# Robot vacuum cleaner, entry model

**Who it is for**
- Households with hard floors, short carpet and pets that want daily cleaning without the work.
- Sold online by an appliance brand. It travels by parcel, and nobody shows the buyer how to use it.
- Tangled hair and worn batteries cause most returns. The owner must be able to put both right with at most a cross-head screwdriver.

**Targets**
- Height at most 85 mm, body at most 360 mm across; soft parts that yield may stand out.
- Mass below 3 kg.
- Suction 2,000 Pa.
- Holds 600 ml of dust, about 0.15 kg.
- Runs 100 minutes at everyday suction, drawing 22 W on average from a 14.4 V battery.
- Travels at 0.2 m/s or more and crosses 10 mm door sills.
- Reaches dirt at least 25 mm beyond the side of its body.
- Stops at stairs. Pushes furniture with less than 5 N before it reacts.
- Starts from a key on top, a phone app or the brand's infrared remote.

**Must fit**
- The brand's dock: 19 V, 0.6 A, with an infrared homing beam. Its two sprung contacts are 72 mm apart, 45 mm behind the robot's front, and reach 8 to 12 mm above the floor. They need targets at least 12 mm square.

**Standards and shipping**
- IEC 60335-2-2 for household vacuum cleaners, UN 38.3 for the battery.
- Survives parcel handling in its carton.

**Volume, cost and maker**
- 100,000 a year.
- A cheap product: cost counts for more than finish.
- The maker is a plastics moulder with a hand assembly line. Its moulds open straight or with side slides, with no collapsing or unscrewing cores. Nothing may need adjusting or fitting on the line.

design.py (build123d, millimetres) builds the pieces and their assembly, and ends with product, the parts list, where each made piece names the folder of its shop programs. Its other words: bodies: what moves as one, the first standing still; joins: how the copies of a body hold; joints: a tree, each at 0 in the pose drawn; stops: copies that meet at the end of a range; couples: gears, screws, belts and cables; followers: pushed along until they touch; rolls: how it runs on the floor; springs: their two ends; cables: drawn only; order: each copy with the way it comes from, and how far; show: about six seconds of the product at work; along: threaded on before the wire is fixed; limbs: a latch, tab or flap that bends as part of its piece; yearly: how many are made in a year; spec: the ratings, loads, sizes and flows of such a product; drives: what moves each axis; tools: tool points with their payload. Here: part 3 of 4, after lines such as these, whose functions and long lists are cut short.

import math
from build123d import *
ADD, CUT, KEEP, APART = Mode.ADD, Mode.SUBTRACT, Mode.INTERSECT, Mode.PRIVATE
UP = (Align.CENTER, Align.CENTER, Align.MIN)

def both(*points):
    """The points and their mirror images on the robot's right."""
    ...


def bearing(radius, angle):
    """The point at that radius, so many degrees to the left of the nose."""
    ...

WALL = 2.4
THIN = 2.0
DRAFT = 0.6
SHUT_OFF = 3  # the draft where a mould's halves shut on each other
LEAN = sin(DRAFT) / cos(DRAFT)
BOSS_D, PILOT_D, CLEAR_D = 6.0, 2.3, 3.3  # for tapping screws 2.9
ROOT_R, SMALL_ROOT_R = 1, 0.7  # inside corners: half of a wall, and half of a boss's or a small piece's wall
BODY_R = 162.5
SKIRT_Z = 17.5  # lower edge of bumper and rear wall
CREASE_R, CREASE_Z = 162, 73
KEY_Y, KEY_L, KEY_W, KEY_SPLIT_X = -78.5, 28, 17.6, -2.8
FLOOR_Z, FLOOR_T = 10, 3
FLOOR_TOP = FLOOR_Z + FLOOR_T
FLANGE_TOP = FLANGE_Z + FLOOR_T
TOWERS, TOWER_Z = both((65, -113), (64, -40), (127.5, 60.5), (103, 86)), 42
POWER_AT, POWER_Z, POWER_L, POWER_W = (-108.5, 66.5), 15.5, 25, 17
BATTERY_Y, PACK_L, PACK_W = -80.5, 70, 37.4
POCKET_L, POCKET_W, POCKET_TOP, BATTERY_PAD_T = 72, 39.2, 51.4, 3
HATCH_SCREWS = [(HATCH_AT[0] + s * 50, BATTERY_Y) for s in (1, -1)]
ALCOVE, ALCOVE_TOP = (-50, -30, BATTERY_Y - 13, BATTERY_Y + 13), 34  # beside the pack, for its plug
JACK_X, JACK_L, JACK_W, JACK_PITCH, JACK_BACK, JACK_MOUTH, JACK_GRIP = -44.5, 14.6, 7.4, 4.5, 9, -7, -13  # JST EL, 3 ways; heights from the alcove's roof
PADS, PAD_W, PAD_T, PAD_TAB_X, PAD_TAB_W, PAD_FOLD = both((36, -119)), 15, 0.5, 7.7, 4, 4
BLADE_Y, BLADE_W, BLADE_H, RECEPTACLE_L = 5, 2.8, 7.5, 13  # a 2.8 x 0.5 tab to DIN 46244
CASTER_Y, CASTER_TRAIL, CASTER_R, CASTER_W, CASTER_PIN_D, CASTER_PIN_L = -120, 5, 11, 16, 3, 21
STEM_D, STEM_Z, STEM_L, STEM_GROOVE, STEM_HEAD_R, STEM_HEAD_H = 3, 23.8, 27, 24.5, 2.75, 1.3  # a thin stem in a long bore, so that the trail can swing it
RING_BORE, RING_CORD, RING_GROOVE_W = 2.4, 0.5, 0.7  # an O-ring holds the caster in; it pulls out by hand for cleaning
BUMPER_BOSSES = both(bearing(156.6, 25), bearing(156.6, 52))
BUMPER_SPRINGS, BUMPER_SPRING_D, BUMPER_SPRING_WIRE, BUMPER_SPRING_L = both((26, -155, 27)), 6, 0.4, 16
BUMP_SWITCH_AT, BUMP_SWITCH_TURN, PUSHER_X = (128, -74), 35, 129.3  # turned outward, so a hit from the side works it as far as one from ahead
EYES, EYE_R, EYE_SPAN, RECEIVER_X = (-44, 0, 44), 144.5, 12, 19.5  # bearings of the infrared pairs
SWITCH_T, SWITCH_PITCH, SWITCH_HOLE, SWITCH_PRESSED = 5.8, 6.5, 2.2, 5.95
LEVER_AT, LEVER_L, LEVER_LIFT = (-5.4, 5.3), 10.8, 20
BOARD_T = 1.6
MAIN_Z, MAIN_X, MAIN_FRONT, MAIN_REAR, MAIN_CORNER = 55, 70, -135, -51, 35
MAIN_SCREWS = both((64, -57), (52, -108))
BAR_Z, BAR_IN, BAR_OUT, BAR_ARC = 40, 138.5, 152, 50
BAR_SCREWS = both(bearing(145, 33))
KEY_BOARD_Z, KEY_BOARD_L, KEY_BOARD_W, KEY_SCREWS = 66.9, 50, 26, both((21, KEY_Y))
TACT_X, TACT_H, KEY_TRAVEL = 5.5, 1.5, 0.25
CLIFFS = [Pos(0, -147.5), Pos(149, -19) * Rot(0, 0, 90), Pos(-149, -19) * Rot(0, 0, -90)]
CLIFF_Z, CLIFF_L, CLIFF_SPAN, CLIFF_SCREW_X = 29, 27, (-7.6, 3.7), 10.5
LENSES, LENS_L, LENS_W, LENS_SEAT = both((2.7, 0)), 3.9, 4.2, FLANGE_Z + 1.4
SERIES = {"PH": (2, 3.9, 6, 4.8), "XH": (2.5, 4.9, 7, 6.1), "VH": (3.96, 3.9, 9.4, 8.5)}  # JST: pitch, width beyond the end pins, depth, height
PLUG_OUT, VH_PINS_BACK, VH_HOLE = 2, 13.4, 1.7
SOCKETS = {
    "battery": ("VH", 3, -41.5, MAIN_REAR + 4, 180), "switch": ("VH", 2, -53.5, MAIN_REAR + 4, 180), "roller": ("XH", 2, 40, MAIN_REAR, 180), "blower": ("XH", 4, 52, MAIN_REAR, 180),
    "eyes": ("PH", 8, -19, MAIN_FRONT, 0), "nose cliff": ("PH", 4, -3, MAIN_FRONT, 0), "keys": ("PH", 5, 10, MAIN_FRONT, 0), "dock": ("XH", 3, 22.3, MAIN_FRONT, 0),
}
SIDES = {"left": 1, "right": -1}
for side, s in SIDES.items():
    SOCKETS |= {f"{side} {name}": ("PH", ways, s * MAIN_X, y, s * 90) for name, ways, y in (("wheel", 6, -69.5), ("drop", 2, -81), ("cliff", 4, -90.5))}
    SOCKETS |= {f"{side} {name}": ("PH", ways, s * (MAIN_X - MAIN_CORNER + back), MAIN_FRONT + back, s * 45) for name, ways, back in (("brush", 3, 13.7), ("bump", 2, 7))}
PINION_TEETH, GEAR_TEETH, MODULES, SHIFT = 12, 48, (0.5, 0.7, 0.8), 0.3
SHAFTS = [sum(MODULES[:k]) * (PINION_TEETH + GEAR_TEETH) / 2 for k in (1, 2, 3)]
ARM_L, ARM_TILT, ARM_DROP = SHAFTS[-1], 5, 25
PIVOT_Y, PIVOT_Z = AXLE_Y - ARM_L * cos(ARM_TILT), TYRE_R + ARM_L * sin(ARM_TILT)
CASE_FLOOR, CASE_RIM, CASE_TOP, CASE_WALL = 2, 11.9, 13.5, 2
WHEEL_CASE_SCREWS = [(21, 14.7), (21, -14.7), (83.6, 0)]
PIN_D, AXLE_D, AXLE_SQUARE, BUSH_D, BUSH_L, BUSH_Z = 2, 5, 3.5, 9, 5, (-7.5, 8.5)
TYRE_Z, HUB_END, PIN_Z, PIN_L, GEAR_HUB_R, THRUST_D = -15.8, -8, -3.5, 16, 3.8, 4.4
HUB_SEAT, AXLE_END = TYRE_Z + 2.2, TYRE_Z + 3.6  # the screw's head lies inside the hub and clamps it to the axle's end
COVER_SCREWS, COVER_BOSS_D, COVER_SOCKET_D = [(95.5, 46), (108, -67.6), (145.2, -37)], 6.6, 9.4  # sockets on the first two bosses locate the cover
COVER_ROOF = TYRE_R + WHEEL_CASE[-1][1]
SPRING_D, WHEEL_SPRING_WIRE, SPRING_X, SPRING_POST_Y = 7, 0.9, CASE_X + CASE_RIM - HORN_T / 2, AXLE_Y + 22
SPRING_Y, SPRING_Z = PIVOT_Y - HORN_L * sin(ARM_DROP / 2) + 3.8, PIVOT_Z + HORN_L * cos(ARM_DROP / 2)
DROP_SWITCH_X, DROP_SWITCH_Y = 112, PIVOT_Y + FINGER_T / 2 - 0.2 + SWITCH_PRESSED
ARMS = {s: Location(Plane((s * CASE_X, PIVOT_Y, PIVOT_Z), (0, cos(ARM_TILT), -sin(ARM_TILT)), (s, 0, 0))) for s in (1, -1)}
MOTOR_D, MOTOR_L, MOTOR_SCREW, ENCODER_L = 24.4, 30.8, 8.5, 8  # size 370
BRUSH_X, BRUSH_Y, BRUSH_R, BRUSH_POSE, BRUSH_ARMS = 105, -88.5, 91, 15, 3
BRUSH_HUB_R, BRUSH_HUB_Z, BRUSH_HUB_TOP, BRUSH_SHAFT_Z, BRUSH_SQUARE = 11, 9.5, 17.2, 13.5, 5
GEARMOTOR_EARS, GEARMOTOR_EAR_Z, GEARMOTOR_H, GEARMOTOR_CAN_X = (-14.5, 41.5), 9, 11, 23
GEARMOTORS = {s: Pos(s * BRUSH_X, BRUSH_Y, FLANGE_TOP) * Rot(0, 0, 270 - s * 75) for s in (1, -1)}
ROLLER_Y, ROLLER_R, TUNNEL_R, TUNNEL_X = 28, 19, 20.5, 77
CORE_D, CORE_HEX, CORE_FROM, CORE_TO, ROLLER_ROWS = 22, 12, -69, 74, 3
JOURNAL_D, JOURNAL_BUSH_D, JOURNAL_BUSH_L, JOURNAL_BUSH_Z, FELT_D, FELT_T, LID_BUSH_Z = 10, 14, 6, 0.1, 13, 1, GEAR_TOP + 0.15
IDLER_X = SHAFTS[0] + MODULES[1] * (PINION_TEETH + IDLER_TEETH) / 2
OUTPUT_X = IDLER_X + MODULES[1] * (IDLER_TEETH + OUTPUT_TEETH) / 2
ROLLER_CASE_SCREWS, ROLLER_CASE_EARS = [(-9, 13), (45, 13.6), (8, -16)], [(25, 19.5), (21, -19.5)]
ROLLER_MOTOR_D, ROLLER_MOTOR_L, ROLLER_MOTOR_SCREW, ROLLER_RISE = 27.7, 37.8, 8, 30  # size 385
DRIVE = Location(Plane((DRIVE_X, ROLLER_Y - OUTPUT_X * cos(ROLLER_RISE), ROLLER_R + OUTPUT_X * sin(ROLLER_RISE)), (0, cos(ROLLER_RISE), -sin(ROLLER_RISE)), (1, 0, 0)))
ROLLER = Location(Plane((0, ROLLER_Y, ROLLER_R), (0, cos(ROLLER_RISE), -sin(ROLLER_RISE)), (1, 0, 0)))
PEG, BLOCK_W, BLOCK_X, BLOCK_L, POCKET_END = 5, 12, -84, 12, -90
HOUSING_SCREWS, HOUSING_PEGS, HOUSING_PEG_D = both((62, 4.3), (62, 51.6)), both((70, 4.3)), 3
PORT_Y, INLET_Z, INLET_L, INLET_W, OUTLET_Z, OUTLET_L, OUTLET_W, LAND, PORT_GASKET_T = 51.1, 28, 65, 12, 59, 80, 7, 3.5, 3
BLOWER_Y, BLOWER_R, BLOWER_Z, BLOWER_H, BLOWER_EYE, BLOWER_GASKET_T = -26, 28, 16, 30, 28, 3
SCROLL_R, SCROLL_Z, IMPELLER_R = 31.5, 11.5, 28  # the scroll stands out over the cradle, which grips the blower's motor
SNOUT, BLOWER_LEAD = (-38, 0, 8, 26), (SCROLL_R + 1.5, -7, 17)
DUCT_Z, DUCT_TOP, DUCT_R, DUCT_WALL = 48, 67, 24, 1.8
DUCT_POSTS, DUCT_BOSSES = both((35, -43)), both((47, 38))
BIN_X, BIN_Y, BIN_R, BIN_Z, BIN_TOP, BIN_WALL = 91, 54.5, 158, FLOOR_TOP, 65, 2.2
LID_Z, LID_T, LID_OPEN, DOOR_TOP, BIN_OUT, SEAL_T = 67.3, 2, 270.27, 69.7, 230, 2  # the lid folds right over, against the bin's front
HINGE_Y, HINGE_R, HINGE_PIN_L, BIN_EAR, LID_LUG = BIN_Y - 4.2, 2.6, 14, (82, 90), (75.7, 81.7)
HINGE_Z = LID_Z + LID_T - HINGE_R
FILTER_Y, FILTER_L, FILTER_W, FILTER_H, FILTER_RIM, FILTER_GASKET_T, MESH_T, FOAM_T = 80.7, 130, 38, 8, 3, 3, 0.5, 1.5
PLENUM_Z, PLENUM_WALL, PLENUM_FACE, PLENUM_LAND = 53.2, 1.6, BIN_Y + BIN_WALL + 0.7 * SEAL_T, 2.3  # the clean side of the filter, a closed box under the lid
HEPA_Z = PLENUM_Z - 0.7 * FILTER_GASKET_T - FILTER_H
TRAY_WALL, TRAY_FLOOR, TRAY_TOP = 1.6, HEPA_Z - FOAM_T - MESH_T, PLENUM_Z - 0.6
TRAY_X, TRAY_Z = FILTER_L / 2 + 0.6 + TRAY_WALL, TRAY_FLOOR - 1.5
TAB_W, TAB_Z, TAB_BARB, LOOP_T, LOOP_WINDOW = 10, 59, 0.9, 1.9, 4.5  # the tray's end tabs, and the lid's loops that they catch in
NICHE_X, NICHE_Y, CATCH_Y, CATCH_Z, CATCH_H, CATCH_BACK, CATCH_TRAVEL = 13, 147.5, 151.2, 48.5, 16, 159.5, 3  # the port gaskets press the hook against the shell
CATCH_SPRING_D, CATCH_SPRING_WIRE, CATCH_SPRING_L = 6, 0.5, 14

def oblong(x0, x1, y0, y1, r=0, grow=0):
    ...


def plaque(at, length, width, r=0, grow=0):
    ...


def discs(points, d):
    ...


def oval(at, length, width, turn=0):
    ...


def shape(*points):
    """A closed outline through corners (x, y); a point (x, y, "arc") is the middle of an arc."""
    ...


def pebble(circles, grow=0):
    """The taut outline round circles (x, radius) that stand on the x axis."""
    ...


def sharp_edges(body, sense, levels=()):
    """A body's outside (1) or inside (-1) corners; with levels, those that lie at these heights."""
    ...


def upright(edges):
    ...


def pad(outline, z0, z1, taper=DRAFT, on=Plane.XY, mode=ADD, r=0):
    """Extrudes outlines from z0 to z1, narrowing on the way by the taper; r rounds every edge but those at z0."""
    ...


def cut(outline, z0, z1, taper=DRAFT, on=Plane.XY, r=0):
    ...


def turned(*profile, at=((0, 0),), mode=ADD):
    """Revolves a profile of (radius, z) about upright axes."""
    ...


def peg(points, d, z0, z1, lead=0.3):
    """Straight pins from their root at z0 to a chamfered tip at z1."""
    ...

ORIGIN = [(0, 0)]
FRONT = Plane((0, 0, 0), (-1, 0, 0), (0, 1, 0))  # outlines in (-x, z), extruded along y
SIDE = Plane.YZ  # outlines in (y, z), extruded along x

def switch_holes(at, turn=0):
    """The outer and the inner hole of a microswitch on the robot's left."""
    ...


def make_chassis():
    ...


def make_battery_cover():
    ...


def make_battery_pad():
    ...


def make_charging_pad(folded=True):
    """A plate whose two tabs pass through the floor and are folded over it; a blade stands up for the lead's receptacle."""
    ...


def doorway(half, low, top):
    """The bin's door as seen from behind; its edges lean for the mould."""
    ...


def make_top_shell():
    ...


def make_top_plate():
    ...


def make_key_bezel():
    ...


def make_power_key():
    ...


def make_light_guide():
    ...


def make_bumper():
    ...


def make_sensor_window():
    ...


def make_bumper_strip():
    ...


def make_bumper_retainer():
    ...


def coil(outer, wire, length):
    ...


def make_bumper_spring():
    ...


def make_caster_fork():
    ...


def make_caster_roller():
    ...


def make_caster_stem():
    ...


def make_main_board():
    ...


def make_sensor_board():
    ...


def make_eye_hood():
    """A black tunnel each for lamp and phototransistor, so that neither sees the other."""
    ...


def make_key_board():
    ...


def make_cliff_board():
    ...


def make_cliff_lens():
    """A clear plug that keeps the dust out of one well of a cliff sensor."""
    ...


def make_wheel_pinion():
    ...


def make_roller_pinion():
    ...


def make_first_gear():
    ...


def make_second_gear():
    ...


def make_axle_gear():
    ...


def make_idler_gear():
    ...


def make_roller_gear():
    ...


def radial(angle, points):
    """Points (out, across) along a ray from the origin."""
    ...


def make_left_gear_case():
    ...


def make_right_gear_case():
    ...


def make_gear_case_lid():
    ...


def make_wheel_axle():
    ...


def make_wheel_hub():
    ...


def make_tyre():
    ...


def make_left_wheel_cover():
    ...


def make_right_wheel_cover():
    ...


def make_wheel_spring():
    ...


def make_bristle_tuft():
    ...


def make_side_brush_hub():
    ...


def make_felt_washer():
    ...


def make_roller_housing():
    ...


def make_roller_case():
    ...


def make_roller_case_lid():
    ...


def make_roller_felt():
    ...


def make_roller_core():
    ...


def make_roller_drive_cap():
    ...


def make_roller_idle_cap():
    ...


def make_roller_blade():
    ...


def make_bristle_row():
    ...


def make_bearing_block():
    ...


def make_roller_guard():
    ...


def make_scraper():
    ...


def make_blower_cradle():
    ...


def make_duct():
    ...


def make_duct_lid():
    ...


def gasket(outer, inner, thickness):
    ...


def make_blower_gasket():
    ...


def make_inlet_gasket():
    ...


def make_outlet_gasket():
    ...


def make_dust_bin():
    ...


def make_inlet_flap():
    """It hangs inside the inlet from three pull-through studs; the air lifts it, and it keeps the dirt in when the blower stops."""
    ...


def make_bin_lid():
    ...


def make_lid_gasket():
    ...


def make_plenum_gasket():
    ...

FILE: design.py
def make_bin_fascia():
    inner, top, low = BODY_R - WALL, DOOR_TOP - 0.3, BIN_Z + 0.2
    wall = lambda z: BIN_R - (BIN_TOP - z) * LEAN
    ribs = [p for z in (low + 4, BIN_TOP - 6) for p in ((inner, z - 0.75), (wall(z - 0.55), z - 0.55), (wall(z + 0.55), z + 0.55), (inner - 0.2, z + 0.75))]
    with BuildPart() as fascia:
        turned((inner, low), *ribs, (CREASE_R - WALL, top), (CREASE_R, top - 0.2), (BODY_R, SKIRT_Z), (BODY_R - 0.9, low))
        pad(doorway(BIN_X, 0, 80), 170, 100, DRAFT, FRONT, KEEP)
        cut(plaque((0, 40), 2 * NICHE_X, 80), NICHE_Y, CATCH_BACK + 0.05, 0, FRONT)
        cut(oblong(-NICHE_X + 2.5, NICHE_X - 2.5, CATCH_Z - CATCH_TRAVEL, CATCH_Z + CATCH_H, 1), 158, 165, 0, FRONT)
    return fascia.part


def make_bin_catch():
    """A slider with a pocket for the thumb and a hook behind the edge of the door; a spring holds it up."""
    low, top, front, back, half = BIN_Z + BIN_WALL + CATCH_SPRING_L, DOOR_TOP - 4, NICHE_Y + 0.15, CATCH_BACK, NICHE_X - 0.6
    thumb, seat = (-NICHE_X + 2.8, NICHE_X - 2.8, CATCH_Z, CATCH_Z + CATCH_H), CATCH_SPRING_D / 2 + 0.3
    with BuildPart() as catch:
        pad([oblong(-half, half, low, top), oblong(-seat - THIN, seat + THIN, low - 4, low + 1)], back, front, DRAFT, FRONT)
        cut(shape((front, BIN_TOP), (front + (BIN_TOP - BIN_Z) * LEAN, BIN_Z), (front, BIN_Z)), -NICHE_X, NICHE_X, 0, SIDE)  # it slides on the niche's drafted wall
        fillet([e for e in upright(sharp_edges(catch, 1)) if abs((e @ 0.5).X) > half - 1 and (e @ 0.5).Y < CATCH_Y], SMALL_ROOT_R)  # clears the niche's corners
        cut(oblong(-seat, seat, low - 5, low + 0.1), front, back - THIN, DRAFT, FRONT)
        pad(oblong(-0.8, 0.8, low - 3.9, low + 1), back - THIN, CATCH_Y + seat, DRAFT, FRONT)  # cheeks and rib box the spring's end
        cut(oblong(-half + THIN, half - THIN, low + THIN, CATCH_Z), front, back - THIN, DRAFT, FRONT, ROOT_R)
        pad(oblong(*thumb, 1), back, CREASE_R, DRAFT, FRONT)
        cut(oblong(*thumb, 3.5, -1.6), CREASE_R, front + THIN, DRAFT, FRONT, ROOT_R)
        pad(shape((back, top - 1), (back, DOOR_TOP + 2.2), (back - 0.6, DOOR_TOP + 2.2), (back - 5, DOOR_TOP - 0.6), (back - 5, top - 1)), -6, 6, 0, SIDE)
        cut([oblong(s * 1, s * 4, top, DOOR_TOP + 3) for s in (1, -1)], back - 6, back - THIN, DRAFT, FRONT, SMALL_ROOT_R)
    return catch.part


def make_catch_spring():
    return coil(CATCH_SPRING_D, CATCH_SPRING_WIRE, CATCH_SPRING_L)


def tray_outline(inset=0):
    return plaque((0, FILTER_Y), 2 * TRAY_X, FILTER_W + 0.8 + 2 * TRAY_WALL, 2, -inset)


def tray_slits():
    """They free the end tabs as far down as the filter's seat."""
    return [plaque((x, FILTER_Y + s * (TAB_W + THIN) / 2), 4, THIN) for x in (TRAY_X - 1, 1 - TRAY_X) for s in (1, -1)], TRAY_TOP, HEPA_Z + 0.5, SHUT_OFF


def make_filter_tray():
    """It holds mesh, foam and filter up against the plenum, fits either way round, and comes off when its tabs are pinched."""
    x, inside = TRAY_X, TRAY_X - TRAY_WALL + 0.1
    tab = [(inside, TRAY_TOP), (x, TRAY_TOP), (x, TAB_Z), (x + TAB_BARB, TAB_Z), (x + TAB_BARB, TAB_Z + 0.6), (x - 0.4, TAB_Z + 3.5), (inside + 0.1, TAB_Z + 3.5)]
    with BuildPart() as tray:
        pad(tray_outline(), TRAY_TOP, TRAY_Z)
        cut(tray_outline(TRAY_WALL - 0.1), TRAY_TOP, HEPA_Z)
        cut(plaque((0, FILTER_Y), FILTER_L - 2 * FILTER_RIM, FILTER_W - 2 * FILTER_RIM, 1), HEPA_Z, TRAY_FLOOR, 0)
        cut(*tray_slits())
        with BuildPart():
            pad([shape(*[(s * out, z) for out, z in tab][::s]) for s in (1, -1)], FILTER_Y - TAB_W, FILTER_Y + TAB_W, 0, FRONT)
            pad(plaque((0, FILTER_Y), 3 * TRAY_X, TAB_W), TRAY_TOP, LID_Z, SHUT_OFF, mode=KEEP)
        with BuildSketch(Plane.XY.offset(TRAY_Z)):
            with Locations((0, FILTER_Y)):
                with GridLocations(20.5, 16, 6, 2):
                    RectangleRounded(18.5, 13.5, 1)
        extrude(amount=TRAY_FLOOR - TRAY_Z, mode=CUT)
    return tray.part


def make_filter_gasket():
    return gasket(plaque((0, 0), FILTER_L, FILTER_W, 1), plaque((0, 0), FILTER_L - 2 * FILTER_RIM, FILTER_W - 2 * FILTER_RIM, 1), FILTER_GASKET_T)


def filter_sheet(thickness):
    with BuildPart() as sheet:
        pad(plaque((0, 0), FILTER_L - 2 * FILTER_RIM, FILTER_W - 2 * FILTER_RIM, 1, -0.1), 0, thickness, 0)
    return sheet.part


def make_filter_mesh():
    return filter_sheet(MESH_T)


def make_filter_foam():
    return filter_sheet(FOAM_T)


# ---------------------------------------------------------------- bought parts

def screw(d, length, head_d, head_h, point):
    with BuildPart() as part:
        turned((0, -length), (d / 2 - min(point, 0.4 * d), -length), (d / 2, point - length), (d / 2, 0), (head_d / 2, 0), (head_d / 2, head_h * 0.45), (head_d * 0.44, head_h * 0.8, "arc"), (head_d * 0.3, head_h), (0, head_h))
        pad([plaque((0, 0), head_d * 0.5, d * 0.2), plaque((0, 0), d * 0.2, head_d * 0.5)], head_h * 0.45, head_h, 0, mode=CUT)
    return part.part


def dowel(d, length):
    with BuildPart() as pin:
        Cylinder(d / 2, length, align=UP)
        chamfer(pin.edges().filter_by(GeomType.CIRCLE), d / 10)
    return pin.part


def bush(bore, outer, length):
    with BuildPart() as ring:
        Cylinder(outer / 2, length, align=UP)
        Hole(bore / 2 + 0.02)
        chamfer(ring.edges().filter_by(GeomType.CIRCLE), 0.3)
    return ring.part


def socket(series, ways):
    """A JST header with its mouth on y = 0, facing -y; the slot in its roof keys the plug."""
    pitch, margin, depth, height = SERIES[series]
    half = (pitch * (ways - 1) + margin) / 2
    with BuildPart() as header:
        pad(oblong(-half, half, 0, depth), 0, height, 0)
        cut(oblong(0.6 - half, half - 0.6, 0, depth - 1.2), 0.6, height - 0.6, 0)
        cut(oblong(-1, 1, 0, depth - 2), height - 0.6, height, 0)
    return header.part


def plug(series, ways):
    pitch, margin, depth, height = SERIES[series]
    half = (pitch * (ways - 1) + margin) / 2
    with BuildPart() as housing:
        pad(oblong(0.58 - half, half - 0.58, -PLUG_OUT, depth - 1.2), 0.6, height - 0.6, 0)
        pad(oblong(-half, half, -PLUG_OUT, 0.8 - PLUG_OUT), 0.6, height, 0)
        pad(oblong(-0.9, 0.9, 0.8 - PLUG_OUT, depth - 2.2), height - 0.6, height - 0.1, 0)
    return housing.part


def make_battery_socket():
    with BuildPart() as housing:
        pad(plaque((0, 0), JACK_W, JACK_L), JACK_MOUTH, JACK_BACK, 0)
        pad(plaque((0, 0), JACK_W, JACK_L + 3), -1.2, 0, 0)
        pad([shape((s * (JACK_L / 2 - 0.1), THIN + 0.1), (s * (JACK_L / 2 + 0.8), THIN + 0.1), (s * (JACK_L / 2 - 0.1), THIN + 4)) for s in (1, -1)], -2, 2, 0, SIDE)  # panel locks
        cut(plaque((0, 0), JACK_W - 1.6, JACK_L - 1.6), JACK_MOUTH, 0, 0)
        cut(plaque((JACK_W / 2, 0), 2, 2), JACK_MOUTH, -2, 0)
    return housing.part


def make_battery_plug():
    with BuildPart() as housing:
        pad(plaque((0, 0), JACK_W, JACK_L), JACK_GRIP, JACK_MOUTH, 0)
        pad(plaque((0, 0), JACK_W - 1.58, JACK_L - 1.58), JACK_MOUTH, -0.2, 0)
        pad(oblong(0, JACK_W / 2, -0.9, 0.9), JACK_MOUTH, -2.2, 0)  # key
    return housing.part


def make_caster_ring():
    with BuildPart() as ring:
        Torus((RING_BORE + RING_CORD) / 2, RING_CORD / 2)
    return ring.part


def make_pad_receptacle():
    with BuildPart() as receptacle:
        pad(plaque((0, 0), 1.7, BLADE_W + 1, 0.6), 0, BLADE_H, 0)
        pad(discs(ORIGIN, 2.2), BLADE_H, RECEPTACLE_L, 0)
        cut(plaque((0, 0), PAD_T - 0.02, BLADE_W - 0.02), 0, BLADE_H - 0.4, 0)
    return receptacle.part


def motor_can(d, length, boss, boss_h, shaft, screw_at, thread):
    turned((0, boss_h), (boss / 2, boss_h), (boss / 2, 0), (d / 2 - 0.8, 0), (d / 2, -0.8), (d / 2, 4 - length), (d / 2 - 0.5, 4 - length), (d / 2 - 0.5, -length), (4, -length), (4, -length - 1.5), (0, -length - 1.5))
    cut(discs(ORIGIN, shaft + 0.04), boss_h, -length - 1.5, 0)
    cut(discs([(0, screw_at), (0, -screw_at)], thread), 0, -4, 0)
    pad([plaque((x, 0), 0.4, 2.6) for x in (d / 3, -d / 3)], -length, -length - 4.5, 0)  # terminals


def make_wheel_motor():
    with BuildPart() as motor:
        motor_can(MOTOR_D, MOTOR_L, 6.4, 1.7, 2, MOTOR_SCREW, 3)
    return motor.part


def make_wheel_motor_shaft():
    with BuildPart() as shaft:
        peg(ORIGIN, 2, -MOTOR_L - 6.5, 9, 0.2)
        pad(discs(ORIGIN, 12), -MOTOR_L - 3.6, -MOTOR_L - 6.1, 0)  # the encoder's magnet
    return shaft.part


def make_wheel_encoder():
    with BuildPart() as board:
        pad(discs(ORIGIN, MOTOR_D - 0.8), -MOTOR_L - 1.5, -MOTOR_L - ENCODER_L, 0)
        cut(discs(ORIGIN, MOTOR_D - 2.4), -MOTOR_L - 2.7, 0.8 - MOTOR_L - ENCODER_L, 0)  # a cap keeps leads and dust off the magnet
        cut([discs(ORIGIN, 4)] + [plaque((x, 0), 0.4, 2.6) for x in (MOTOR_D / 3, -MOTOR_D / 3)], -MOTOR_L, -MOTOR_L - 3, 0)
        pad([plaque((0, y), 4, 1.6) for y in (7.6, -7.6)], -MOTOR_L - 2.7, -MOTOR_L - 6, 0)  # Hall sensors
    return board.part


def make_roller_motor():
    with BuildPart() as motor:
        motor_can(ROLLER_MOTOR_D, ROLLER_MOTOR_L, 10, 2, 2.3, ROLLER_MOTOR_SCREW, 2.5)
    return motor.part


def make_roller_motor_shaft():
    with BuildPart() as shaft:
        peg(ORIGIN, 2.3, -ROLLER_MOTOR_L - 1, 10, 0.2)
    return shaft.part

def make_side_gearmotor():
    top = GEARMOTOR_H + 12.5
    with BuildPart() as unit:
        pad(pebble([(0, 10), (GEARMOTOR_CAN_X, 14)]), 0, GEARMOTOR_H, 0)
        pad(oval((sum(GEARMOTOR_EARS) / 2, 0), GEARMOTOR_EARS[1] - GEARMOTOR_EARS[0] + 7, 7), GEARMOTOR_EAR_Z, GEARMOTOR_H, 0)
        cut(discs([(x, 0) for x in GEARMOTOR_EARS], CLEAR_D), 0, GEARMOTOR_H, 0)
        peg(ORIGIN, 10, 0, BRUSH_HUB_TOP + 2 - FLANGE_TOP)
        cut(discs(ORIGIN, 7.1), -4, 8, 0)
        peg([(GEARMOTOR_CAN_X, 0)], MOTOR_D, GEARMOTOR_H, top, 0.8)
        peg([(GEARMOTOR_CAN_X, 0)], 6, top, top + 1)
        pad([plaque((GEARMOTOR_CAN_X + 7, y), 2, 0.4) for y in (3, -3)], top, top + 2.5, 0)
    return unit.part


def make_side_gearmotor_shaft():
    with BuildPart() as shaft:
        pad(discs(ORIGIN, 7), BRUSH_HUB_TOP, FLANGE_TOP + 7.9, 0)
        pad(plaque((0, 0), BRUSH_SQUARE, BRUSH_SQUARE, 0.4), BRUSH_SHAFT_Z, BRUSH_HUB_TOP, 0)
        cut(discs(ORIGIN, 2.5), BRUSH_SHAFT_Z, BRUSH_SHAFT_Z + 6, 0)
    return shaft.part


def make_blower():
    with BuildPart() as scroll:
        turned((0, 0), (BLOWER_R, 0), (BLOWER_R, SCROLL_Z), (SCROLL_R - 1.5, SCROLL_Z), (SCROLL_R, SCROLL_Z + 1.5), (SCROLL_R, BLOWER_H - 1.5), (SCROLL_R - 1.5, BLOWER_H), (0, BLOWER_H))
        pad(oblong(*SNOUT), 6, BLOWER_H - 1.5, 0)
        pad(oblong(SCROLL_R - 4, BLOWER_LEAD[0], BLOWER_LEAD[1] - 3, BLOWER_LEAD[1] + 3), BLOWER_LEAD[2] - 2, BLOWER_LEAD[2] + 2, 0)  # terminal block
        cut(discs(ORIGIN, 2 * BLOWER_R - 3), 7.5, SCROLL_Z + 2, 0)
        cut(discs(ORIGIN, 2 * SCROLL_R - 3), SCROLL_Z + 2, BLOWER_H - 2, 0)
        cut(oblong(SNOUT[0], 0, SNOUT[2] + 1.5, SNOUT[3] - 1.5), 7.5, BLOWER_H - 3, 0)
        cut(discs(ORIGIN, BLOWER_EYE), BLOWER_H - 2, BLOWER_H, 0)
        pad(discs(ORIGIN, 26), 7.5, 17, 0)  # stator and bearings
        cut(discs(ORIGIN, 3.05), 4, 17, 0)
    return scroll.part


def make_blower_impeller():
    with BuildPart() as impeller:
        pad(discs(ORIGIN, 3), 4.1, 19, 0)
        turned((0, 17.4), (IMPELLER_R, 17.4), (IMPELLER_R, 18.6), (6, 19), (2, 24), (0, 24))
        blade = [(12, 0), (20.7, 4.4, "arc"), *radial(28, [(IMPELLER_R - 0.1, 0), (IMPELLER_R - 0.1, 1)]), (20, 5.1, "arc"), (12, 1)]
        pad([shape(*radial(40 * k, blade)) for k in range(9)], 18, BLOWER_H - 2.6, 0)
    return impeller.part


def make_battery():
    with BuildPart() as pack:
        cell = PACK_W / 4
        pad(discs([(y, 2 * cell + z) for y in (cell, -cell) for z in (cell, -cell)], 2 * cell - 0.02), -PACK_L / 2, PACK_L / 2 - 4, 0, SIDE)
        pad(plaque((0, 2 * cell), PACK_W - 1.6, PACK_W - 1.6, cell - 0.6), -PACK_L / 2 + 0.5, PACK_L / 2, 0, SIDE)  # sleeve and protection board
    return pack.part


def make_hepa_filter():
    pleats = 32
    pitch = (FILTER_L - 4) / pleats
    with BuildPart() as element:
        pad(plaque((0, 0), FILTER_L, FILTER_W, 1), 0, FILTER_H, 0)
        cut(plaque((0, 0), FILTER_L, FILTER_W, grow=-FILTER_RIM), 0, FILTER_H, 0)
        zigzag = [(2 - FILTER_L / 2 + k * pitch / 2, 0.2 + (FILTER_H - 1.6) * (k % 2)) for k in range(-1, 2 * pleats + 2)]
        with BuildPart():
            pad(shape(*zigzag, *[(x, z + 1.2) for x, z in reversed(zigzag)]), 1 - FILTER_W / 2, FILTER_W / 2 - 1, 0, FRONT)
            pad(plaque((0, 0), FILTER_L - 2, FILTER_W), 0, FILTER_H, 0, mode=KEEP)
    return element.part


def make_microswitch():
    with BuildPart() as case:
        pad(oblong(-6.4, 6.4, -1.6, 5), 0, SWITCH_T, 0)
        cut(discs(both((SWITCH_PITCH / 2, 0)), SWITCH_HOLE), 0, SWITCH_T, 0)
        cut(discs([LEVER_AT], 1.3), 1.2, SWITCH_T - 1.2, 0)
        pad([oblong(x - 0.25, x + 0.25, -5, -1.6) for x in (-5.08, 0, 5.08)], 2.3, SWITCH_T - 2.3, 0)
    return case.part


def make_microswitch_lever():
    with BuildPart() as lever:
        with BuildSketch(Plane.XY.offset(1.3)):
            with Locations(Pos(*LEVER_AT) * Rot(0, 0, LEVER_LIFT)):
                Circle(0.6)
                Rectangle(LEVER_L, 0.3, align=(Align.MIN, Align.CENTER))
        extrude(amount=SWITCH_T - 2.6)
    return lever.part


def make_tact_switch():
    with BuildPart() as body:
        pad(plaque((0, 0), 5.2, 5.2, 0.8), 0, 1, 0)
        cut(discs(ORIGIN, 2.1), 0.35, 1, 0)
        pad([plaque((0, y), 6.4, 0.5) for y in (1.9, -1.9)], 0, 0.2, 0)
    return body.part


def make_tact_plunger():
    with BuildPart() as plunger:
        pad(discs(ORIGIN, 2), 0.35 + KEY_TRAVEL, TACT_H, 0)
    return plunger.part


def make_power_switch():
    with BuildPart() as housing:
        pad(plaque((0, 0), 21, 15, 1), 0, 2, 0)
        pad(plaque((0, 0), 18.9, 12.7), 0, -12.5, 0)
        pad([shape((s * 9.4, -0.8), (s * 10.15, -2.9), (s * 9.4, -8)) for s in (1, -1)], -2.9, 2.9, 0, FRONT)  # snap wedges
        cut(plaque((0, 0), 16.9, 11.3), -4.6, 2, 0)
        cut(discs([(0, 1)], 1.3), -6.1, 6.1, 0, FRONT)
        pad([plaque((x, 0), 0.8, 4.8) for x in (0, 7)], -12.5, -20, 0)
    return housing.part


def make_power_rocker():
    with BuildPart() as rocker:
        pad(shape((0, 2.3), (7.6, 4.4), (8.2, 0.4), (-7.8, -1.4), (-8.2, 2.3)), -5.5, 5.5, 0, FRONT)
        pad(discs([(0, 1)], 1.2), -6.05, 6.05, 0, FRONT)
    return rocker.part


# ---------------------------------------------------------------- places

FLIP = Rot(180, 0, 0)
ALONG_X, ALONG_Y = Location(SIDE), Location(FRONT)
BRUSHES = {s: Pos(s * BRUSH_X, BRUSH_Y) * Rot(0, 0, 90 - s * (90 - BRUSH_POSE)) for s in (1, -1)}
POWER = Pos(*POWER_AT, POWER_Z) * FLIP
JACK = Pos(JACK_X, BATTERY_Y, ALCOVE_TOP)
ROWS = [ROLLER * Pos(0, 0, CORE_FROM) * Rot(0, 0, 180 / ROLLER_ROWS * k) for k in range(2 * ROLLER_ROWS)]
MOUTHS = {name: Pos(x, y, MAIN_Z + BOARD_T) * Rot(0, 0, turn) for name, (series, ways, x, y, turn) in SOCKETS.items()}
HOODS = [Pos(*bearing(EYE_R, a), BAR_Z + BOARD_T) * Rot(0, 0, a) for a in EYES]
RECEPTACLES = [Pos(x + PAD_TAB_X + PAD_T / 2, y + BLADE_Y, FLOOR_TOP + 0.6) for x, y in PADS]
KEY_SWITCH = Pos(TACT_X, KEY_Y, KEY_BOARD_Z + BOARD_T)


def switch_place(side, x, y, z, turn=0):
    """A microswitch lying on its pegs, its lever ahead and pointing inward; it may be turned outward."""
    return Pos(x, y, z) * Rot(0, 0, 180 + turn) if side > 0 else Pos(-x, y, z + SWITCH_T) * Rot(0, 0, -turn) * FLIP


DROP_SWITCHES = [switch_place(s, DROP_SWITCH_X, DROP_SWITCH_Y, COVER_ROOF + THIN) for s in (1, -1)]
BUMP_SWITCHES = [switch_place(s, *BUMP_SWITCH_AT, FLANGE_TOP, BUMP_SWITCH_TURN) for s in (1, -1)]


def from_above(points, z, place=Location()):
    return [place * Pos(x, y, z) for x, y in points]


def from_below(points, z):
    return [Pos(x, y, z) * FLIP for x, y in points]


def in_arms(x=0, y=0, z=0):
    return [arm * Pos(x, y, z) for arm in ARMS.values()]


def sockets_of(series, ways):
    return [name for name, socket in SOCKETS.items() if socket[:2] == (series, ways)]


def mouths(series, ways):
    return [MOUTHS[name] for name in sockets_of(series, ways)]


def copies(piece, places):
    return [place * piece for place in places]


if __name__ == "__main__":
    tapping, small_tapping = screw(2.9, 9.5, 5.5, 2.4, 2.3), screw(2.2, 6.5, 4.2, 1.8, 1.75)
    first_gear, gear_pin, microswitch, lever = make_first_gear(), dowel(PIN_D, PIN_L), make_microswitch(), make_microswitch_lever()
    assembly = Compound(children=[
        Location() * make_chassis(),  # Chassis-1
        Location() * make_top_shell(),  # Top shell-1
        *copies(tapping, from_below(TOWERS, TOWER_Z - WALL)),  # Shell screw
        Location() * make_top_plate(),  # Top plate-1
        Pos(0, KEY_Y) * make_key_bezel(),  # Key bezel-1
        Pos(0, KEY_Y) * make_power_key(),  # Power key-1
        Pos(0, KEY_Y) * make_light_guide(),  # Light guide-1
        Pos(0, 0, KEY_BOARD_Z) * make_key_board(),  # Key board-1
        KEY_SWITCH * make_tact_switch(),  # Tact switch-1
        KEY_SWITCH * make_tact_plunger(),  # Tact plunger-1
        *copies(small_tapping, from_below(KEY_SCREWS, KEY_BOARD_Z)),  # Key board screw

        Location() * make_bumper(),  # Bumper-1
        Location() * make_sensor_window(),  # Sensor window-1
        Location() * make_bumper_strip(),  # Bumper strip-1
        Location() * make_bumper_retainer(),  # Bumper retainer-1
        *copies(tapping, from_below(BUMPER_BOSSES, SKIRT_Z)),  # Retainer screw
        *copies(make_bumper_spring(), [Pos(p) * ALONG_Y for p in BUMPER_SPRINGS]),  # Bumper spring
        *copies(microswitch, BUMP_SWITCHES + DROP_SWITCHES),  # Microswitch
        *copies(lever, BUMP_SWITCHES + DROP_SWITCHES),  # Microswitch lever
        *copies(screw(2.2, 11, 4.2, 1.8, 1.75), from_above(both(switch_holes(BUMP_SWITCH_AT, BUMP_SWITCH_TURN)[1]), FLANGE_TOP + SWITCH_T) + from_above(both(switch_holes((DROP_SWITCH_X, DROP_SWITCH_Y))[1]), COVER_ROOF + THIN + SWITCH_T)),  # Switch screw

        Pos(0, 0, MAIN_Z) * make_main_board(),  # Main board-1
        Pos(0, 0, BAR_Z) * make_sensor_board(),  # Sensor board-1
        *copies(make_eye_hood(), HOODS),  # Eye hood
        *copies(tapping, from_above(MAIN_SCREWS, MAIN_Z + BOARD_T) + from_above(BAR_SCREWS, BAR_Z + BOARD_T)),  # Board screw
        *copies(socket("PH", 2), mouths("PH", 2)),  # PH2 socket
        *copies(plug("PH", 2), mouths("PH", 2)),  # PH2 plug
        *copies(socket("PH", 3), mouths("PH", 3)),  # PH3 socket
        *copies(plug("PH", 3), mouths("PH", 3)),  # PH3 plug
        *copies(socket("PH", 4), mouths("PH", 4)),  # PH4 socket
        *copies(plug("PH", 4), mouths("PH", 4)),  # PH4 plug
        *copies(socket("PH", 5), mouths("PH", 5)),  # PH5 socket
        *copies(plug("PH", 5), mouths("PH", 5)),  # PH5 plug
        *copies(socket("PH", 6), mouths("PH", 6)),  # PH6 socket
        *copies(plug("PH", 6), mouths("PH", 6)),  # PH6 plug
        *copies(socket("PH", 8), mouths("PH", 8)),  # PH8 socket
        *copies(plug("PH", 8), mouths("PH", 8)),  # PH8 plug
        *copies(socket("XH", 2), mouths("XH", 2)),  # XH2 socket
        *copies(plug("XH", 2), mouths("XH", 2)),  # XH2 plug
        *copies(socket("XH", 3), mouths("XH", 3)),  # XH3 socket
        *copies(plug("XH", 3), mouths("XH", 3)),  # XH3 plug
        *copies(socket("XH", 4), mouths("XH", 4)),  # XH4 socket
        *copies(plug("XH", 4), mouths("XH", 4)),  # XH4 plug
        *copies(socket("VH", 2), mouths("VH", 2)),  # VH2 socket
        *copies(plug("VH", 2), mouths("VH", 2)),  # VH2 plug
        *copies(socket("VH", 3), mouths("VH", 3)),  # VH3 socket
        *copies(plug("VH", 3), mouths("VH", 3)),  # VH3 plug
        *copies(make_cliff_lens(), [p for place in CLIFFS for p in from_above(LENSES, 0, place)]),  # Cliff lens
        *copies(make_cliff_board(), [place * Pos(0, 0, CLIFF_Z + BOARD_T) * FLIP for place in CLIFFS]),  # Cliff board
        *copies(small_tapping, [p for place in CLIFFS for p in from_above(both((CLIFF_SCREW_X, 0)), CLIFF_Z + BOARD_T, place)]),  # Cliff screw
        Pos(0, BATTERY_Y, FLOOR_Z + THIN) * Rot(0, 0, 180) * make_battery(),  # Battery-1
        JACK * make_battery_socket(),  # Battery socket-1
        JACK * make_battery_plug(),  # Battery plug-1
        Pos(0, BATTERY_Y, POCKET_TOP - BATTERY_PAD_T) * make_battery_pad(),  # Battery pad-1
        Location() * make_battery_cover(),  # Battery cover-1
        *copies(tapping, from_below(HATCH_SCREWS, FLOOR_Z)),  # Battery cover screw
        *copies(make_charging_pad(), from_above(PADS, FLOOR_Z - PAD_T / 2)),  # Charging pad
        *copies(make_pad_receptacle(), RECEPTACLES),  # Pad receptacle
        POWER * make_power_switch(),  # Power switch-1
        POWER * make_power_rocker(),  # Power rocker-1

        Pos(0, CASTER_Y) * make_caster_fork(),  # Caster fork-1
        Pos(0, CASTER_Y, STEM_Z) * make_caster_stem(),  # Caster stem-1
        Pos(0, CASTER_Y, STEM_Z + STEM_GROOVE + RING_CORD / 2) * make_caster_ring(),  # Caster ring-1
        Pos(0, CASTER_Y + CASTER_TRAIL, CASTER_R) * ALONG_X * make_caster_roller(),  # Caster roller-1
        Pos(-CASTER_PIN_L / 2, CASTER_Y + CASTER_TRAIL, CASTER_R) * ALONG_X * dowel(CASTER_PIN_D, CASTER_PIN_L),  # Caster pin-1

        ARMS[1] * make_left_gear_case(),  # Left gear case-1
        ARMS[-1] * make_right_gear_case(),  # Right gear case-1
        *copies(make_gear_case_lid(), in_arms()),  # Gear case lid
        *copies(small_tapping, [p for arm in ARMS.values() for p in from_above(WHEEL_CASE_SCREWS, CASE_TOP, arm)]),  # Gear case screw
        *copies(make_wheel_motor(), in_arms()),  # Wheel motor
        *copies(make_wheel_motor_shaft(), in_arms()),  # Wheel motor shaft
        *copies(make_wheel_encoder(), in_arms()),  # Wheel encoder
        *copies(screw(3, 5, 5.6, 2.4, 0.35), [arm * Pos(0, s * MOTOR_SCREW, CASE_FLOOR) for arm in ARMS.values() for s in (1, -1)]),  # Wheel motor screw
        *copies(make_wheel_pinion(), in_arms()),  # Wheel pinion
        *copies(first_gear, in_arms(SHAFTS[0]) + [DRIVE * Pos(SHAFTS[0], 0)]),  # First gear
        *copies(make_second_gear(), in_arms(SHAFTS[1])),  # Second gear
        *copies(make_axle_gear(), in_arms(ARM_L)),  # Axle gear
        *copies(gear_pin, [arm * Pos(x, 0, PIN_Z) for arm in ARMS.values() for x in SHAFTS[:2]] + [DRIVE * Pos(x, 0) for x in (SHAFTS[0], IDLER_X)]),  # Gear pin
        *copies(bush(AXLE_D, BUSH_D, BUSH_L), [arm * Pos(ARM_L, 0, z) for arm in ARMS.values() for z in BUSH_Z] + [DRIVE * Pos(OUTPUT_X, 0, LID_BUSH_Z)]),  # Axle bush
        *copies(make_wheel_axle(), in_arms(ARM_L)),  # Wheel axle
        *copies(make_wheel_hub(), in_arms(ARM_L)),  # Wheel hub
        *copies(screw(2.5, 6, 5, 2.1, 0.3), [place * FLIP for place in in_arms(ARM_L, 0, HUB_SEAT)]),  # Wheel hub screw
        *copies(make_tyre(), in_arms(ARM_L)),  # Tyre
        Location() * make_left_wheel_cover(),  # Left wheel cover-1
        Location() * make_right_wheel_cover(),  # Right wheel cover-1
        *copies(tapping, from_above(both(*COVER_SCREWS), PIVOT_Z + WALL)),  # Wheel cover screw
        *copies(make_wheel_spring(), [Pos(p) * ALONG_Y for p in both((SPRING_X, SPRING_Y, SPRING_Z))]),  # Wheel spring

        *copies(make_side_gearmotor(), GEARMOTORS.values()),  # Side gearmotor
        *copies(make_side_gearmotor_shaft(), BRUSHES.values()),  # Side gearmotor shaft
        *copies(tapping, [place * Pos(x, 0, GEARMOTOR_H) for place in GEARMOTORS.values() for x in GEARMOTOR_EARS]),  # Gearmotor screw
        *copies(make_felt_washer(), [place * Pos(0, 0, BRUSH_HUB_TOP) for place in BRUSHES.values()]),  # Felt washer
        *copies(make_side_brush_hub(), BRUSHES.values()),  # Side brush hub
        *copies(make_bristle_tuft(), [place * Rot(0, 0, 360 / BRUSH_ARMS * k) for place in BRUSHES.values() for k in range(BRUSH_ARMS)]),  # Bristle tuft
        *copies(screw(2.5, 6, 5, 2.1, 0.3), from_below(both((BRUSH_X, BRUSH_Y)), BRUSH_SHAFT_Z - 1.8)),  # Side brush screw

        Location() * make_roller_housing(),  # Roller housing-1
        *copies(tapping, from_below(HOUSING_SCREWS, FLOOR_Z)),  # Housing screw
        DRIVE * make_roller_case(),  # Roller case-1
        DRIVE * make_roller_case_lid(),  # Roller case lid-1
        *copies(small_tapping, from_above(ROLLER_CASE_SCREWS, CASE_TOP, DRIVE) + from_above(ROLLER_CASE_EARS, CASE_FLOOR, DRIVE)),  # Roller case screw
        DRIVE * make_roller_motor(),  # Roller motor-1
        DRIVE * make_roller_motor_shaft(),  # Roller motor shaft-1
        *copies(screw(2.5, 5, 5, 2.1, 0.3), [DRIVE * Pos(0, s * ROLLER_MOTOR_SCREW, CASE_FLOOR) for s in (1, -1)]),  # Roller motor screw
        DRIVE * make_roller_pinion(),  # Roller pinion-1
        DRIVE * Pos(IDLER_X, 0) * make_idler_gear(),  # Idler gear-1
        DRIVE * Pos(OUTPUT_X, 0) * make_roller_gear(),  # Roller gear-1
        DRIVE * Pos(OUTPUT_X, 0, JOURNAL_BUSH_Z) * bush(JOURNAL_D, JOURNAL_BUSH_D, JOURNAL_BUSH_L),  # Roller gear bush-1
        DRIVE * Pos(OUTPUT_X, 0, JOURNAL_BUSH_Z - FELT_T) * make_roller_felt(),  # Roller felt-1
        ROWS[0] * make_roller_core(),  # Roller core-1
        *copies(make_roller_blade(), ROWS[::2]),  # Roller blade
        *copies(make_bristle_row(), ROWS[1::2]),  # Bristle row
        ROLLER * Pos(0, 0, CORE_TO) * make_roller_drive_cap(),  # Roller drive cap-1
        ROLLER * Pos(0, 0, CORE_FROM) * FLIP * make_roller_idle_cap(),  # Roller idle cap-1
        ROLLER * Pos(0, 0, CORE_FROM - 10) * dowel(3, 16),  # Roller pin-1
        ROLLER * Pos(0, 0, BLOCK_X + BLOCK_L - 6) * bush(3, 6, 6),  # Roller bush-1
        Pos(BLOCK_X, ROLLER_Y, ROLLER_R) * ALONG_X * make_bearing_block(),  # Bearing block-1
        Location() * make_roller_guard(),  # Roller guard-1
        Location() * make_scraper(),  # Scraper-1

        Pos(0, BLOWER_Y) * make_blower_cradle(),  # Blower cradle-1
        Pos(0, BLOWER_Y, BLOWER_Z) * make_blower(),  # Blower-1
        Pos(0, BLOWER_Y, BLOWER_Z) * make_blower_impeller(),  # Blower impeller-1
        Pos(0, BLOWER_Y, DUCT_Z - BLOWER_GASKET_T) * make_blower_gasket(),  # Blower gasket-1
        Location() * make_duct(),  # Duct-1
        Location() * make_duct_lid(),  # Duct lid-1
        *copies(tapping, from_above(DUCT_POSTS + DUCT_BOSSES, DUCT_Z + DUCT_WALL)),  # Duct screw
        Location() * make_dust_bin(),  # Dust bin-1
        Location() * make_inlet_flap(),  # Inlet flap-1
        Location() * make_bin_fascia(),  # Bin fascia-1
        Location() * make_bin_catch(),  # Bin catch-1
        Pos(0, CATCH_Y, BIN_Z + BIN_WALL) * make_catch_spring(),  # Catch spring-1
        Location() * make_bin_lid(),  # Bin lid-1
        Pos(0, 0, LID_Z - SEAL_T) * make_lid_gasket(),  # Lid gasket-1
        *copies(dowel(PIN_D, HINGE_PIN_L), [Pos(x, HINGE_Y, HINGE_Z) * ALONG_X for x in (BIN_EAR[1] - HINGE_PIN_L, -BIN_EAR[1])]),  # Hinge pin
        Pos(0, PORT_Y, INLET_Z) * ALONG_Y * make_inlet_gasket(),  # Inlet gasket-1
        Pos(0, PORT_Y - (OUTLET_Z - OUTLET_W / 2 - LAND - DUCT_Z) * LEAN, OUTLET_Z) * ALONG_Y * make_outlet_gasket(),  # Outlet gasket-1
        Location() * make_filter_tray(),  # Filter tray-1
        Pos(0, PLENUM_FACE + (BIN_TOP - OUTLET_Z) * LEAN, OUTLET_Z) * Rot(90 + DRAFT, 0, 0) * make_plenum_gasket(),  # Plenum gasket-1
        Pos(0, FILTER_Y, HEPA_Z + FILTER_H) * make_filter_gasket(),  # Filter gasket-1
        Pos(0, FILTER_Y, TRAY_FLOOR) * make_filter_mesh(),  # Filter mesh-1
        Pos(0, FILTER_Y, TRAY_FLOOR + MESH_T) * make_filter_foam(),  # Filter foam-1
        Pos(0, FILTER_Y, HEPA_Z) * make_hepa_filter(),  # HEPA filter-1
    ])


# ---------------------------------------------------------------- product

def point(place, x=0, y=0, z=0):
    return [round(v, 3) for v in (place * Pos(x, y, z)).position]


def way(place, x=0, y=0, z=0):
    return [round(a - b, 3) for a, b in zip(point(place, x, y, z), point(place))]


def numbers(name, *which):
    return [f"{name}-{k}" for k in which]


def first(name, count):
    return numbers(name, *range(1, count + 1))


def share(name, each, k):
    """The copies that belong to side k, where each side has so many."""
    return numbers(name, *range(each * (k - 1) + 1, each * k + 1))


def made(name, material, finish, **more):
    return {name: {"folder": name.lower().replace(" ", "_"), "material": material, "finish": finish, **more}}


def bought(name, what, material, finish, grams, **more):
    return {name: {"bought": what, "material": material, "finish": finish, "grams": grams, **more}}


def connector(name, half):
    series, ways = SOCKETS[name][:2]
    return f"{series}{ways} {half}-{sockets_of(series, ways).index(name) + 1}"


def tapped(d, pitch, y):
    return [{"male": False, "d": d, "pitch": pitch, "from": [0, s * y, 0], "to": [0, s * y, -4]} for s in (1, -1)]


def hinge(name, on, at, axis, limits=None, **more):
    return {"name": name, "type": "hinge", "on": on, "moves": name, "at": list(at), "axis": list(axis), **({"range": limits} if limits else {}), **more}


def slide(name, on, at, axis, travel, **more):
    return {"name": name, "type": "slide", "on": on, "moves": name, "at": list(at), "axis": list(axis), "range": [0, travel], **more}


def mesh(follows, drive, ratio, *between):
    return {"follows": follows, "drive": drive, "ratio": ratio, "between": list(between)}


def put(names, source=None, travel=60, **more):
    return {"put": [names] if isinstance(names, str) else names, **({"from": list(source), "travel": travel} if source else {}), **more}


def group(name, base, *steps):
    return {"group": name, "steps": [put(base), *steps]}


BLACK, SHELL, WHITE, FOAM = "#1b1b1d plastic", "#262628 plastic", "#eeeae0 plastic", "#2c2c2c foam"
ABOVE, BELOW, AHEAD, BEHIND, LEFT, RIGHT = (0, 0, 1), (0, 0, -1), (0, -1, 0), (0, 1, 0), (1, 0, 0), (-1, 0, 0)
WHEEL_MOTOR = "brushed DC motor 370 with knurled shaft and capped Hall encoder, 12 V 3 W, 5600 rpm, 0.004 N m"
ROLLER_MOTOR = "brushed DC motor RS-385 with knurled shaft, 12 V 8 W, 9500 rpm, 0.008 N m"
SIDE_MOTOR = "side-brush gear motor with spur gearbox 40:1, 12 V 1 W, 160 rpm, 0.03 N m"
BLOWER = "brushless fan motor with centrifugal impeller, scroll, driver and Hall encoder, 14.4 V 20 W, 18000 rpm, 2000 Pa"
MICROSWITCH = "subminiature microswitch with lever, 13 x 6, 3 A"
ROCKER = "snap-in rocker switch KCD1, on-off, 10 A"
TACT = "tactile switch 5.2 x 5.2 x 1.5, surface mount, 1.6 N"
STAGE = -GEAR_TEETH / PINION_TEETH
BIN_FREE, CLASPS_OPEN = {"bin catch": CATCH_TRAVEL, "bin": BIN_OUT}, {f"{side} clasp": 5 for side in SIDES}

pieces = {
    **made("Chassis", "ABS", BLACK), **made("Top shell", "ABS", SHELL), **made("Top plate", "PC-ABS", "#68686e plastic"),
    **made("Key bezel", "ABS", "#3a3a3e plastic"), **made("Power key", "PC", "#3f4046 plastic"), **made("Light guide", "PC", "#3f4046 plastic"),
    **made("Bumper", "ABS", SHELL), **made("Sensor window", "PC", "#222224 plastic"), **made("Bumper strip", "rubber NBR", "#0c0c0c rubber"), **made("Bumper retainer", "ABS", BLACK),
    **made("Bumper spring", "stainless steel 304", "stainless steel"), **made("Wheel spring", "spring steel", "steel"), **made("Catch spring", "stainless steel 304", "stainless steel"),
    **made("Main board", "FR4", "green"), **made("Sensor board", "FR4", "green"), **made("Key board", "FR4", "green"), **made("Cliff board", "FR4", "green"), **made("Cliff lens", "PC", "clear"), **made("Eye hood", "ABS", BLACK),
    **made("Battery cover", "ABS", BLACK), **made("Battery pad", "foam", FOAM), **made("Charging pad", "brass C260", "nickel", set=True),
    **made("Caster fork", "acetal (POM)", BLACK), **made("Caster roller", "acetal (POM)", WHITE), **made("Caster stem", "cold-heading steel C10C", "nickel"),
    **made("Left gear case", "PA6-GF30", "#333336 plastic"), **made("Right gear case", "PA6-GF30", "#333336 plastic"), **made("Gear case lid", "PA6-GF30", "#333336 plastic"),
    **made("Wheel pinion", "acetal (POM)", WHITE), **made("First gear", "acetal (POM)", WHITE), **made("Second gear", "acetal (POM)", WHITE), **made("Axle gear", "acetal (POM)", WHITE),
    **made("Wheel axle", "cold-heading steel C10C", "nickel", threads=[{"male": False, "d": 2.5, "pitch": 0.45, "from": [0, 0, AXLE_END], "to": [0, 0, AXLE_END + 6]}]), **made("Wheel hub", "PA6-GF30", "#55565a plastic"), **made("Tyre", "rubber NR", "#2a2a2a rubber"),
    **made("Left wheel cover", "ABS", BLACK), **made("Right wheel cover", "ABS", BLACK),
    **made("Side brush hub", "TPU", BLACK), **made("Felt washer", "felt", "grey felt"), **made("Roller felt", "felt", "grey felt"),
    **made("Roller housing", "ABS", BLACK), **made("Roller case", "PA6-GF30", "#333336 plastic"), **made("Roller case lid", "PA6-GF30", "#333336 plastic"),
    **made("Roller pinion", "acetal (POM)", WHITE), **made("Idler gear", "acetal (POM)", WHITE), **made("Roller gear", "acetal (POM)", WHITE),
    **made("Roller core", "ABS", "#55565a plastic"), **made("Roller blade", "rubber NBR", "#2b7f9e rubber"), **made("Roller drive cap", "ABS", "#55565a plastic"), **made("Roller idle cap", "ABS", "#55565a plastic"),
    **made("Bearing block", "acetal (POM)", WHITE), **made("Roller guard", "ABS", "#3a3a3e plastic"), **made("Scraper", "rubber EPDM", "#2a2a2a rubber"),
    **made("Blower cradle", "rubber EPDM", "#2a2a2a rubber"), **made("Blower gasket", "foam", FOAM), **made("Duct", "ABS", BLACK), **made("Duct lid", "ABS", BLACK),
    **made("Dust bin", "ABS", "clear"), **made("Bin lid", "ABS", "clear"), **made("Bin fascia", "ABS", SHELL), **made("Bin catch", "acetal (POM)", "#3a3a3e plastic"),
    **made("Lid gasket", "foam", FOAM), **made("Inlet gasket", "foam", FOAM), **made("Outlet gasket", "foam", FOAM),
    **made("Plenum gasket", "foam", FOAM), **made("Filter gasket", "foam", FOAM), **made("Inlet flap", "silicone", "#2a2a2a rubber"),
    **made("Filter tray", "ABS", "#55565a plastic"), **made("Filter mesh", "fabric", "white fabric"), **made("Filter foam", "foam", FOAM),
    **bought("HEPA filter", "pleated HEPA filter element 130 x 38 x 8", "paper", "white paper", 11),
    **bought("Bristle tuft", "nylon bristle tuft 5.5 x 2, 0.15 filaments", "PA6", "#101010 plastic", 0.6, flexible=True),
    **bought("Bristle row", "nylon bristle strip 143 x 11 on a T-section back", "PA6", "#101010 plastic", 3),
    **bought("Battery", "lithium-ion battery pack 4S1P 18650, 14.4 V 2.6 Ah, with protection board and thermistor", "lithium-ion cells", "#2f6fc0 plastic", 200),
    **bought("Wheel motor", WHEEL_MOTOR, "steel", "zinc steel", 52, threads=tapped(3, 0.5, MOTOR_SCREW)),
    **bought("Wheel motor shaft", WHEEL_MOTOR, "steel", "steel", 3), **bought("Wheel encoder", WHEEL_MOTOR, "FR4", "green plastic", 2.5),
    **bought("Roller motor", ROLLER_MOTOR, "steel", "zinc steel", 75, threads=tapped(2.5, 0.45, ROLLER_MOTOR_SCREW)), **bought("Roller motor shaft", ROLLER_MOTOR, "steel", "steel", 1.5),
    **bought("Side gearmotor", SIDE_MOTOR, "steel", "#d9c9a0 plastic", 40),
    **bought("Side gearmotor shaft", SIDE_MOTOR, "brass", "brass", 4, threads=[{"male": False, "d": 2.5, "pitch": 0.45, "from": [0, 0, BRUSH_SHAFT_Z], "to": [0, 0, BRUSH_SHAFT_Z + 6]}]),
    **bought("Blower", BLOWER, "PBT", "#3a3a3e plastic", 92), **bought("Blower impeller", BLOWER, "PBT", WHITE, 12),
    **bought("Microswitch", MICROSWITCH, "PBT", "black plastic", 0.5), **bought("Microswitch lever", MICROSWITCH, "stainless steel 301", "stainless steel", 0.1),
    **bought("Power switch", ROCKER, "PA66", "black plastic", 2.8), **bought("Power rocker", ROCKER, "PA66", "#b02018 plastic", 0.9),
    **bought("Tact switch", TACT, "PBT", "stainless steel", 0.1), **bought("Tact plunger", TACT, "brass", "brass", 0.02),
    **bought("Hinge pin", "half-length grooved pin ISO 8745 2 x 14", "stainless steel 304", "stainless steel", 0.35), **bought("Roller pin", "half-length grooved pin ISO 8745 3 x 16", "steel", "steel", 0.9),
    **bought("Caster pin", "hinge pin 3 x 21, knurled at one end", "stainless steel 304", "stainless steel", 1.15),
    **bought("Battery socket", "JST EL connector housing with panel lock, 3 ways, 10 A", "PA66", WHITE, 1.8), **bought("Battery plug", "JST EL connector housing with contacts, 3 ways, 10 A", "PA66", WHITE, 1.5),
    **bought("Pad receptacle", "crimp receptacle DIN 46247 for a 2.8 x 0.5 tab", "brass", "nickel", 0.3),
    **bought("Roller gear bush", "sintered bronze bush 10 x 14 x 6", "sintered bronze", "bronze", 3),
    **bought("Axle bush", "sintered bronze bush 5 x 9 x 5", "sintered bronze", "bronze", 1.45), **bought("Roller bush", "sintered bronze bush 3 x 6 x 6", "sintered bronze", "bronze", 0.85),

    **{f"{series}{ways} {half}": {"bought": f"JST {series} {what}, {ways} ways, {amps} A", "material": "PA66", "finish": WHITE, "grams": round(grams * (ways + 1), 1)}
       for series, ways, *_ in SOCKETS.values() for amps, grams in [{"PH": (2, 0.1), "XH": (3, 0.1), "VH": (10, 0.3)}[series]] for half, what in (("socket", "side-entry header"), ("plug", "crimp housing with contacts"))},
    **{f"{name} screw": {"bought": "TAPPING 2.9x9.5"} for name in ("Shell", "Retainer", "Board", "Battery cover", "Wheel cover", "Gearmotor", "Housing", "Duct")},
    **{f"{name} screw": {"bought": "TAPPING 2.2x6.5"} for name in ("Key board", "Cliff", "Gear case", "Roller case")},
    "Wheel motor screw": {"bought": "ISO7045 M3x5"}, "Roller motor screw": {"bought": "ISO7045 M2.5x5"}, "Side brush screw": {"bought": "ISO7045 M2.5x6"}, "Wheel hub screw": {"bought": "ISO7045 M2.5x6"},  # each with a nylon locking patch
    "Gear pin": {"bought": "ISO2338 2x16"}, "Switch screw": {"bought": "TAPPING 2.2x11"}, "Caster ring": {"bought": "ORING 2.4x0.5"},
}

bodies = {
    "frame": ["Chassis-1"],
    "bumper": ["Bumper-1", "Sensor window-1", "Bumper strip-1", "Bumper retainer-1", *first("Retainer screw", 4)],
    "power key": ["Power key-1", "Tact plunger-1"],
    "power switch": ["Power rocker-1"],
    "caster swivel": ["Caster fork-1", "Caster stem-1", "Caster ring-1", "Caster pin-1"],
    "caster wheel": ["Caster roller-1"],
    "roller brush": ["Roller gear-1", "Roller core-1", "Roller drive cap-1", "Roller idle cap-1", "Roller pin-1", *first("Roller blade", ROLLER_ROWS), *first("Bristle row", ROLLER_ROWS)],
    "roller idler": ["Idler gear-1"],
    "roller first gear": ["First gear-3"],
    "roller rotor": ["Roller motor shaft-1", "Roller pinion-1"],
    "blower": ["Blower impeller-1"],
    "bin": ["Dust bin-1", "Bin fascia-1", "Catch spring-1", "Inlet flap-1", *first("Hinge pin", 2)],
    "bin catch": ["Bin catch-1"],
    "bin lid": ["Bin lid-1", "Lid gasket-1", "Plenum gasket-1", "Filter tray-1", "Filter gasket-1", "Filter mesh-1", "Filter foam-1", "HEPA filter-1"],
}
joins = [
    ["Top plate-1", "Top shell-1", "glue"], ["Key bezel-1", "Top shell-1", "glue"], ["Light guide-1", "Key bezel-1", "glue"], ["Tact switch-1", "Key board-1", "solder"],
    ["Sensor window-1", "Bumper-1", "glue"], ["Bumper strip-1", "Bumper-1", "glue"], ["Battery pad-1", "Chassis-1", "glue"], ["Power switch-1", "Chassis-1", "snap"],
    *[[lens, "Chassis-1", "glue"] for lens in first("Cliff lens", 6)], *[[hood, "Sensor board-1", "glue"] for hood in first("Eye hood", len(EYES))],
    ["Caster stem-1", "Caster fork-1", "press"], ["Caster pin-1", "Caster fork-1", "press"],
    ["Roller pinion-1", "Roller motor shaft-1", "press"], *[[pin, "Roller case-1", "press"] for pin in numbers("Gear pin", 5, 6)],
    ["Roller drive cap-1", "Roller core-1", "glue"], ["Roller idle cap-1", "Roller core-1", "glue"], ["Roller pin-1", "Roller idle cap-1", "press"], ["Roller bush-1", "Bearing block-1", "press"],
    ["Roller gear bush-1", "Roller case-1", "press"], ["Axle bush-5", "Roller case lid-1", "press"],
    ["Roller guard-1", "Chassis-1", "snap"], ["Scraper-1", "Roller guard-1", "glue"], ["Duct lid-1", "Duct-1", "weld"], ["Blower gasket-1", "Duct-1", "glue"],
    ["Bin fascia-1", "Dust bin-1", "weld"], ["Lid gasket-1", "Bin lid-1", "glue"], ["Inlet gasket-1", "Roller housing-1", "glue"], ["Outlet gasket-1", "Duct-1", "glue"],
    ["Plenum gasket-1", "Bin lid-1", "glue"], ["Filter gasket-1", "HEPA filter-1", "glue"], ["Filter tray-1", "Bin lid-1", "snap"], ["Inlet flap-1", "Dust bin-1", "snap"],
    *[[pin, "Dust bin-1", "press"] for pin in first("Hinge pin", 2)],
    *[[connector(name, "socket"), "Main board-1", "solder"] for name in SOCKETS], ["Battery socket-1", "Chassis-1", "snap"],
    # a plug is held by its contacts and its own lock, and is pulled by hand
    *[[connector(name, "plug"), connector(name, "socket"), "press"] for name in SOCKETS], ["Battery plug-1", "Battery socket-1", "press"],
    *[[f"Pad receptacle-{k}", f"Charging pad-{k}", "press"] for k in (1, 2)],
]
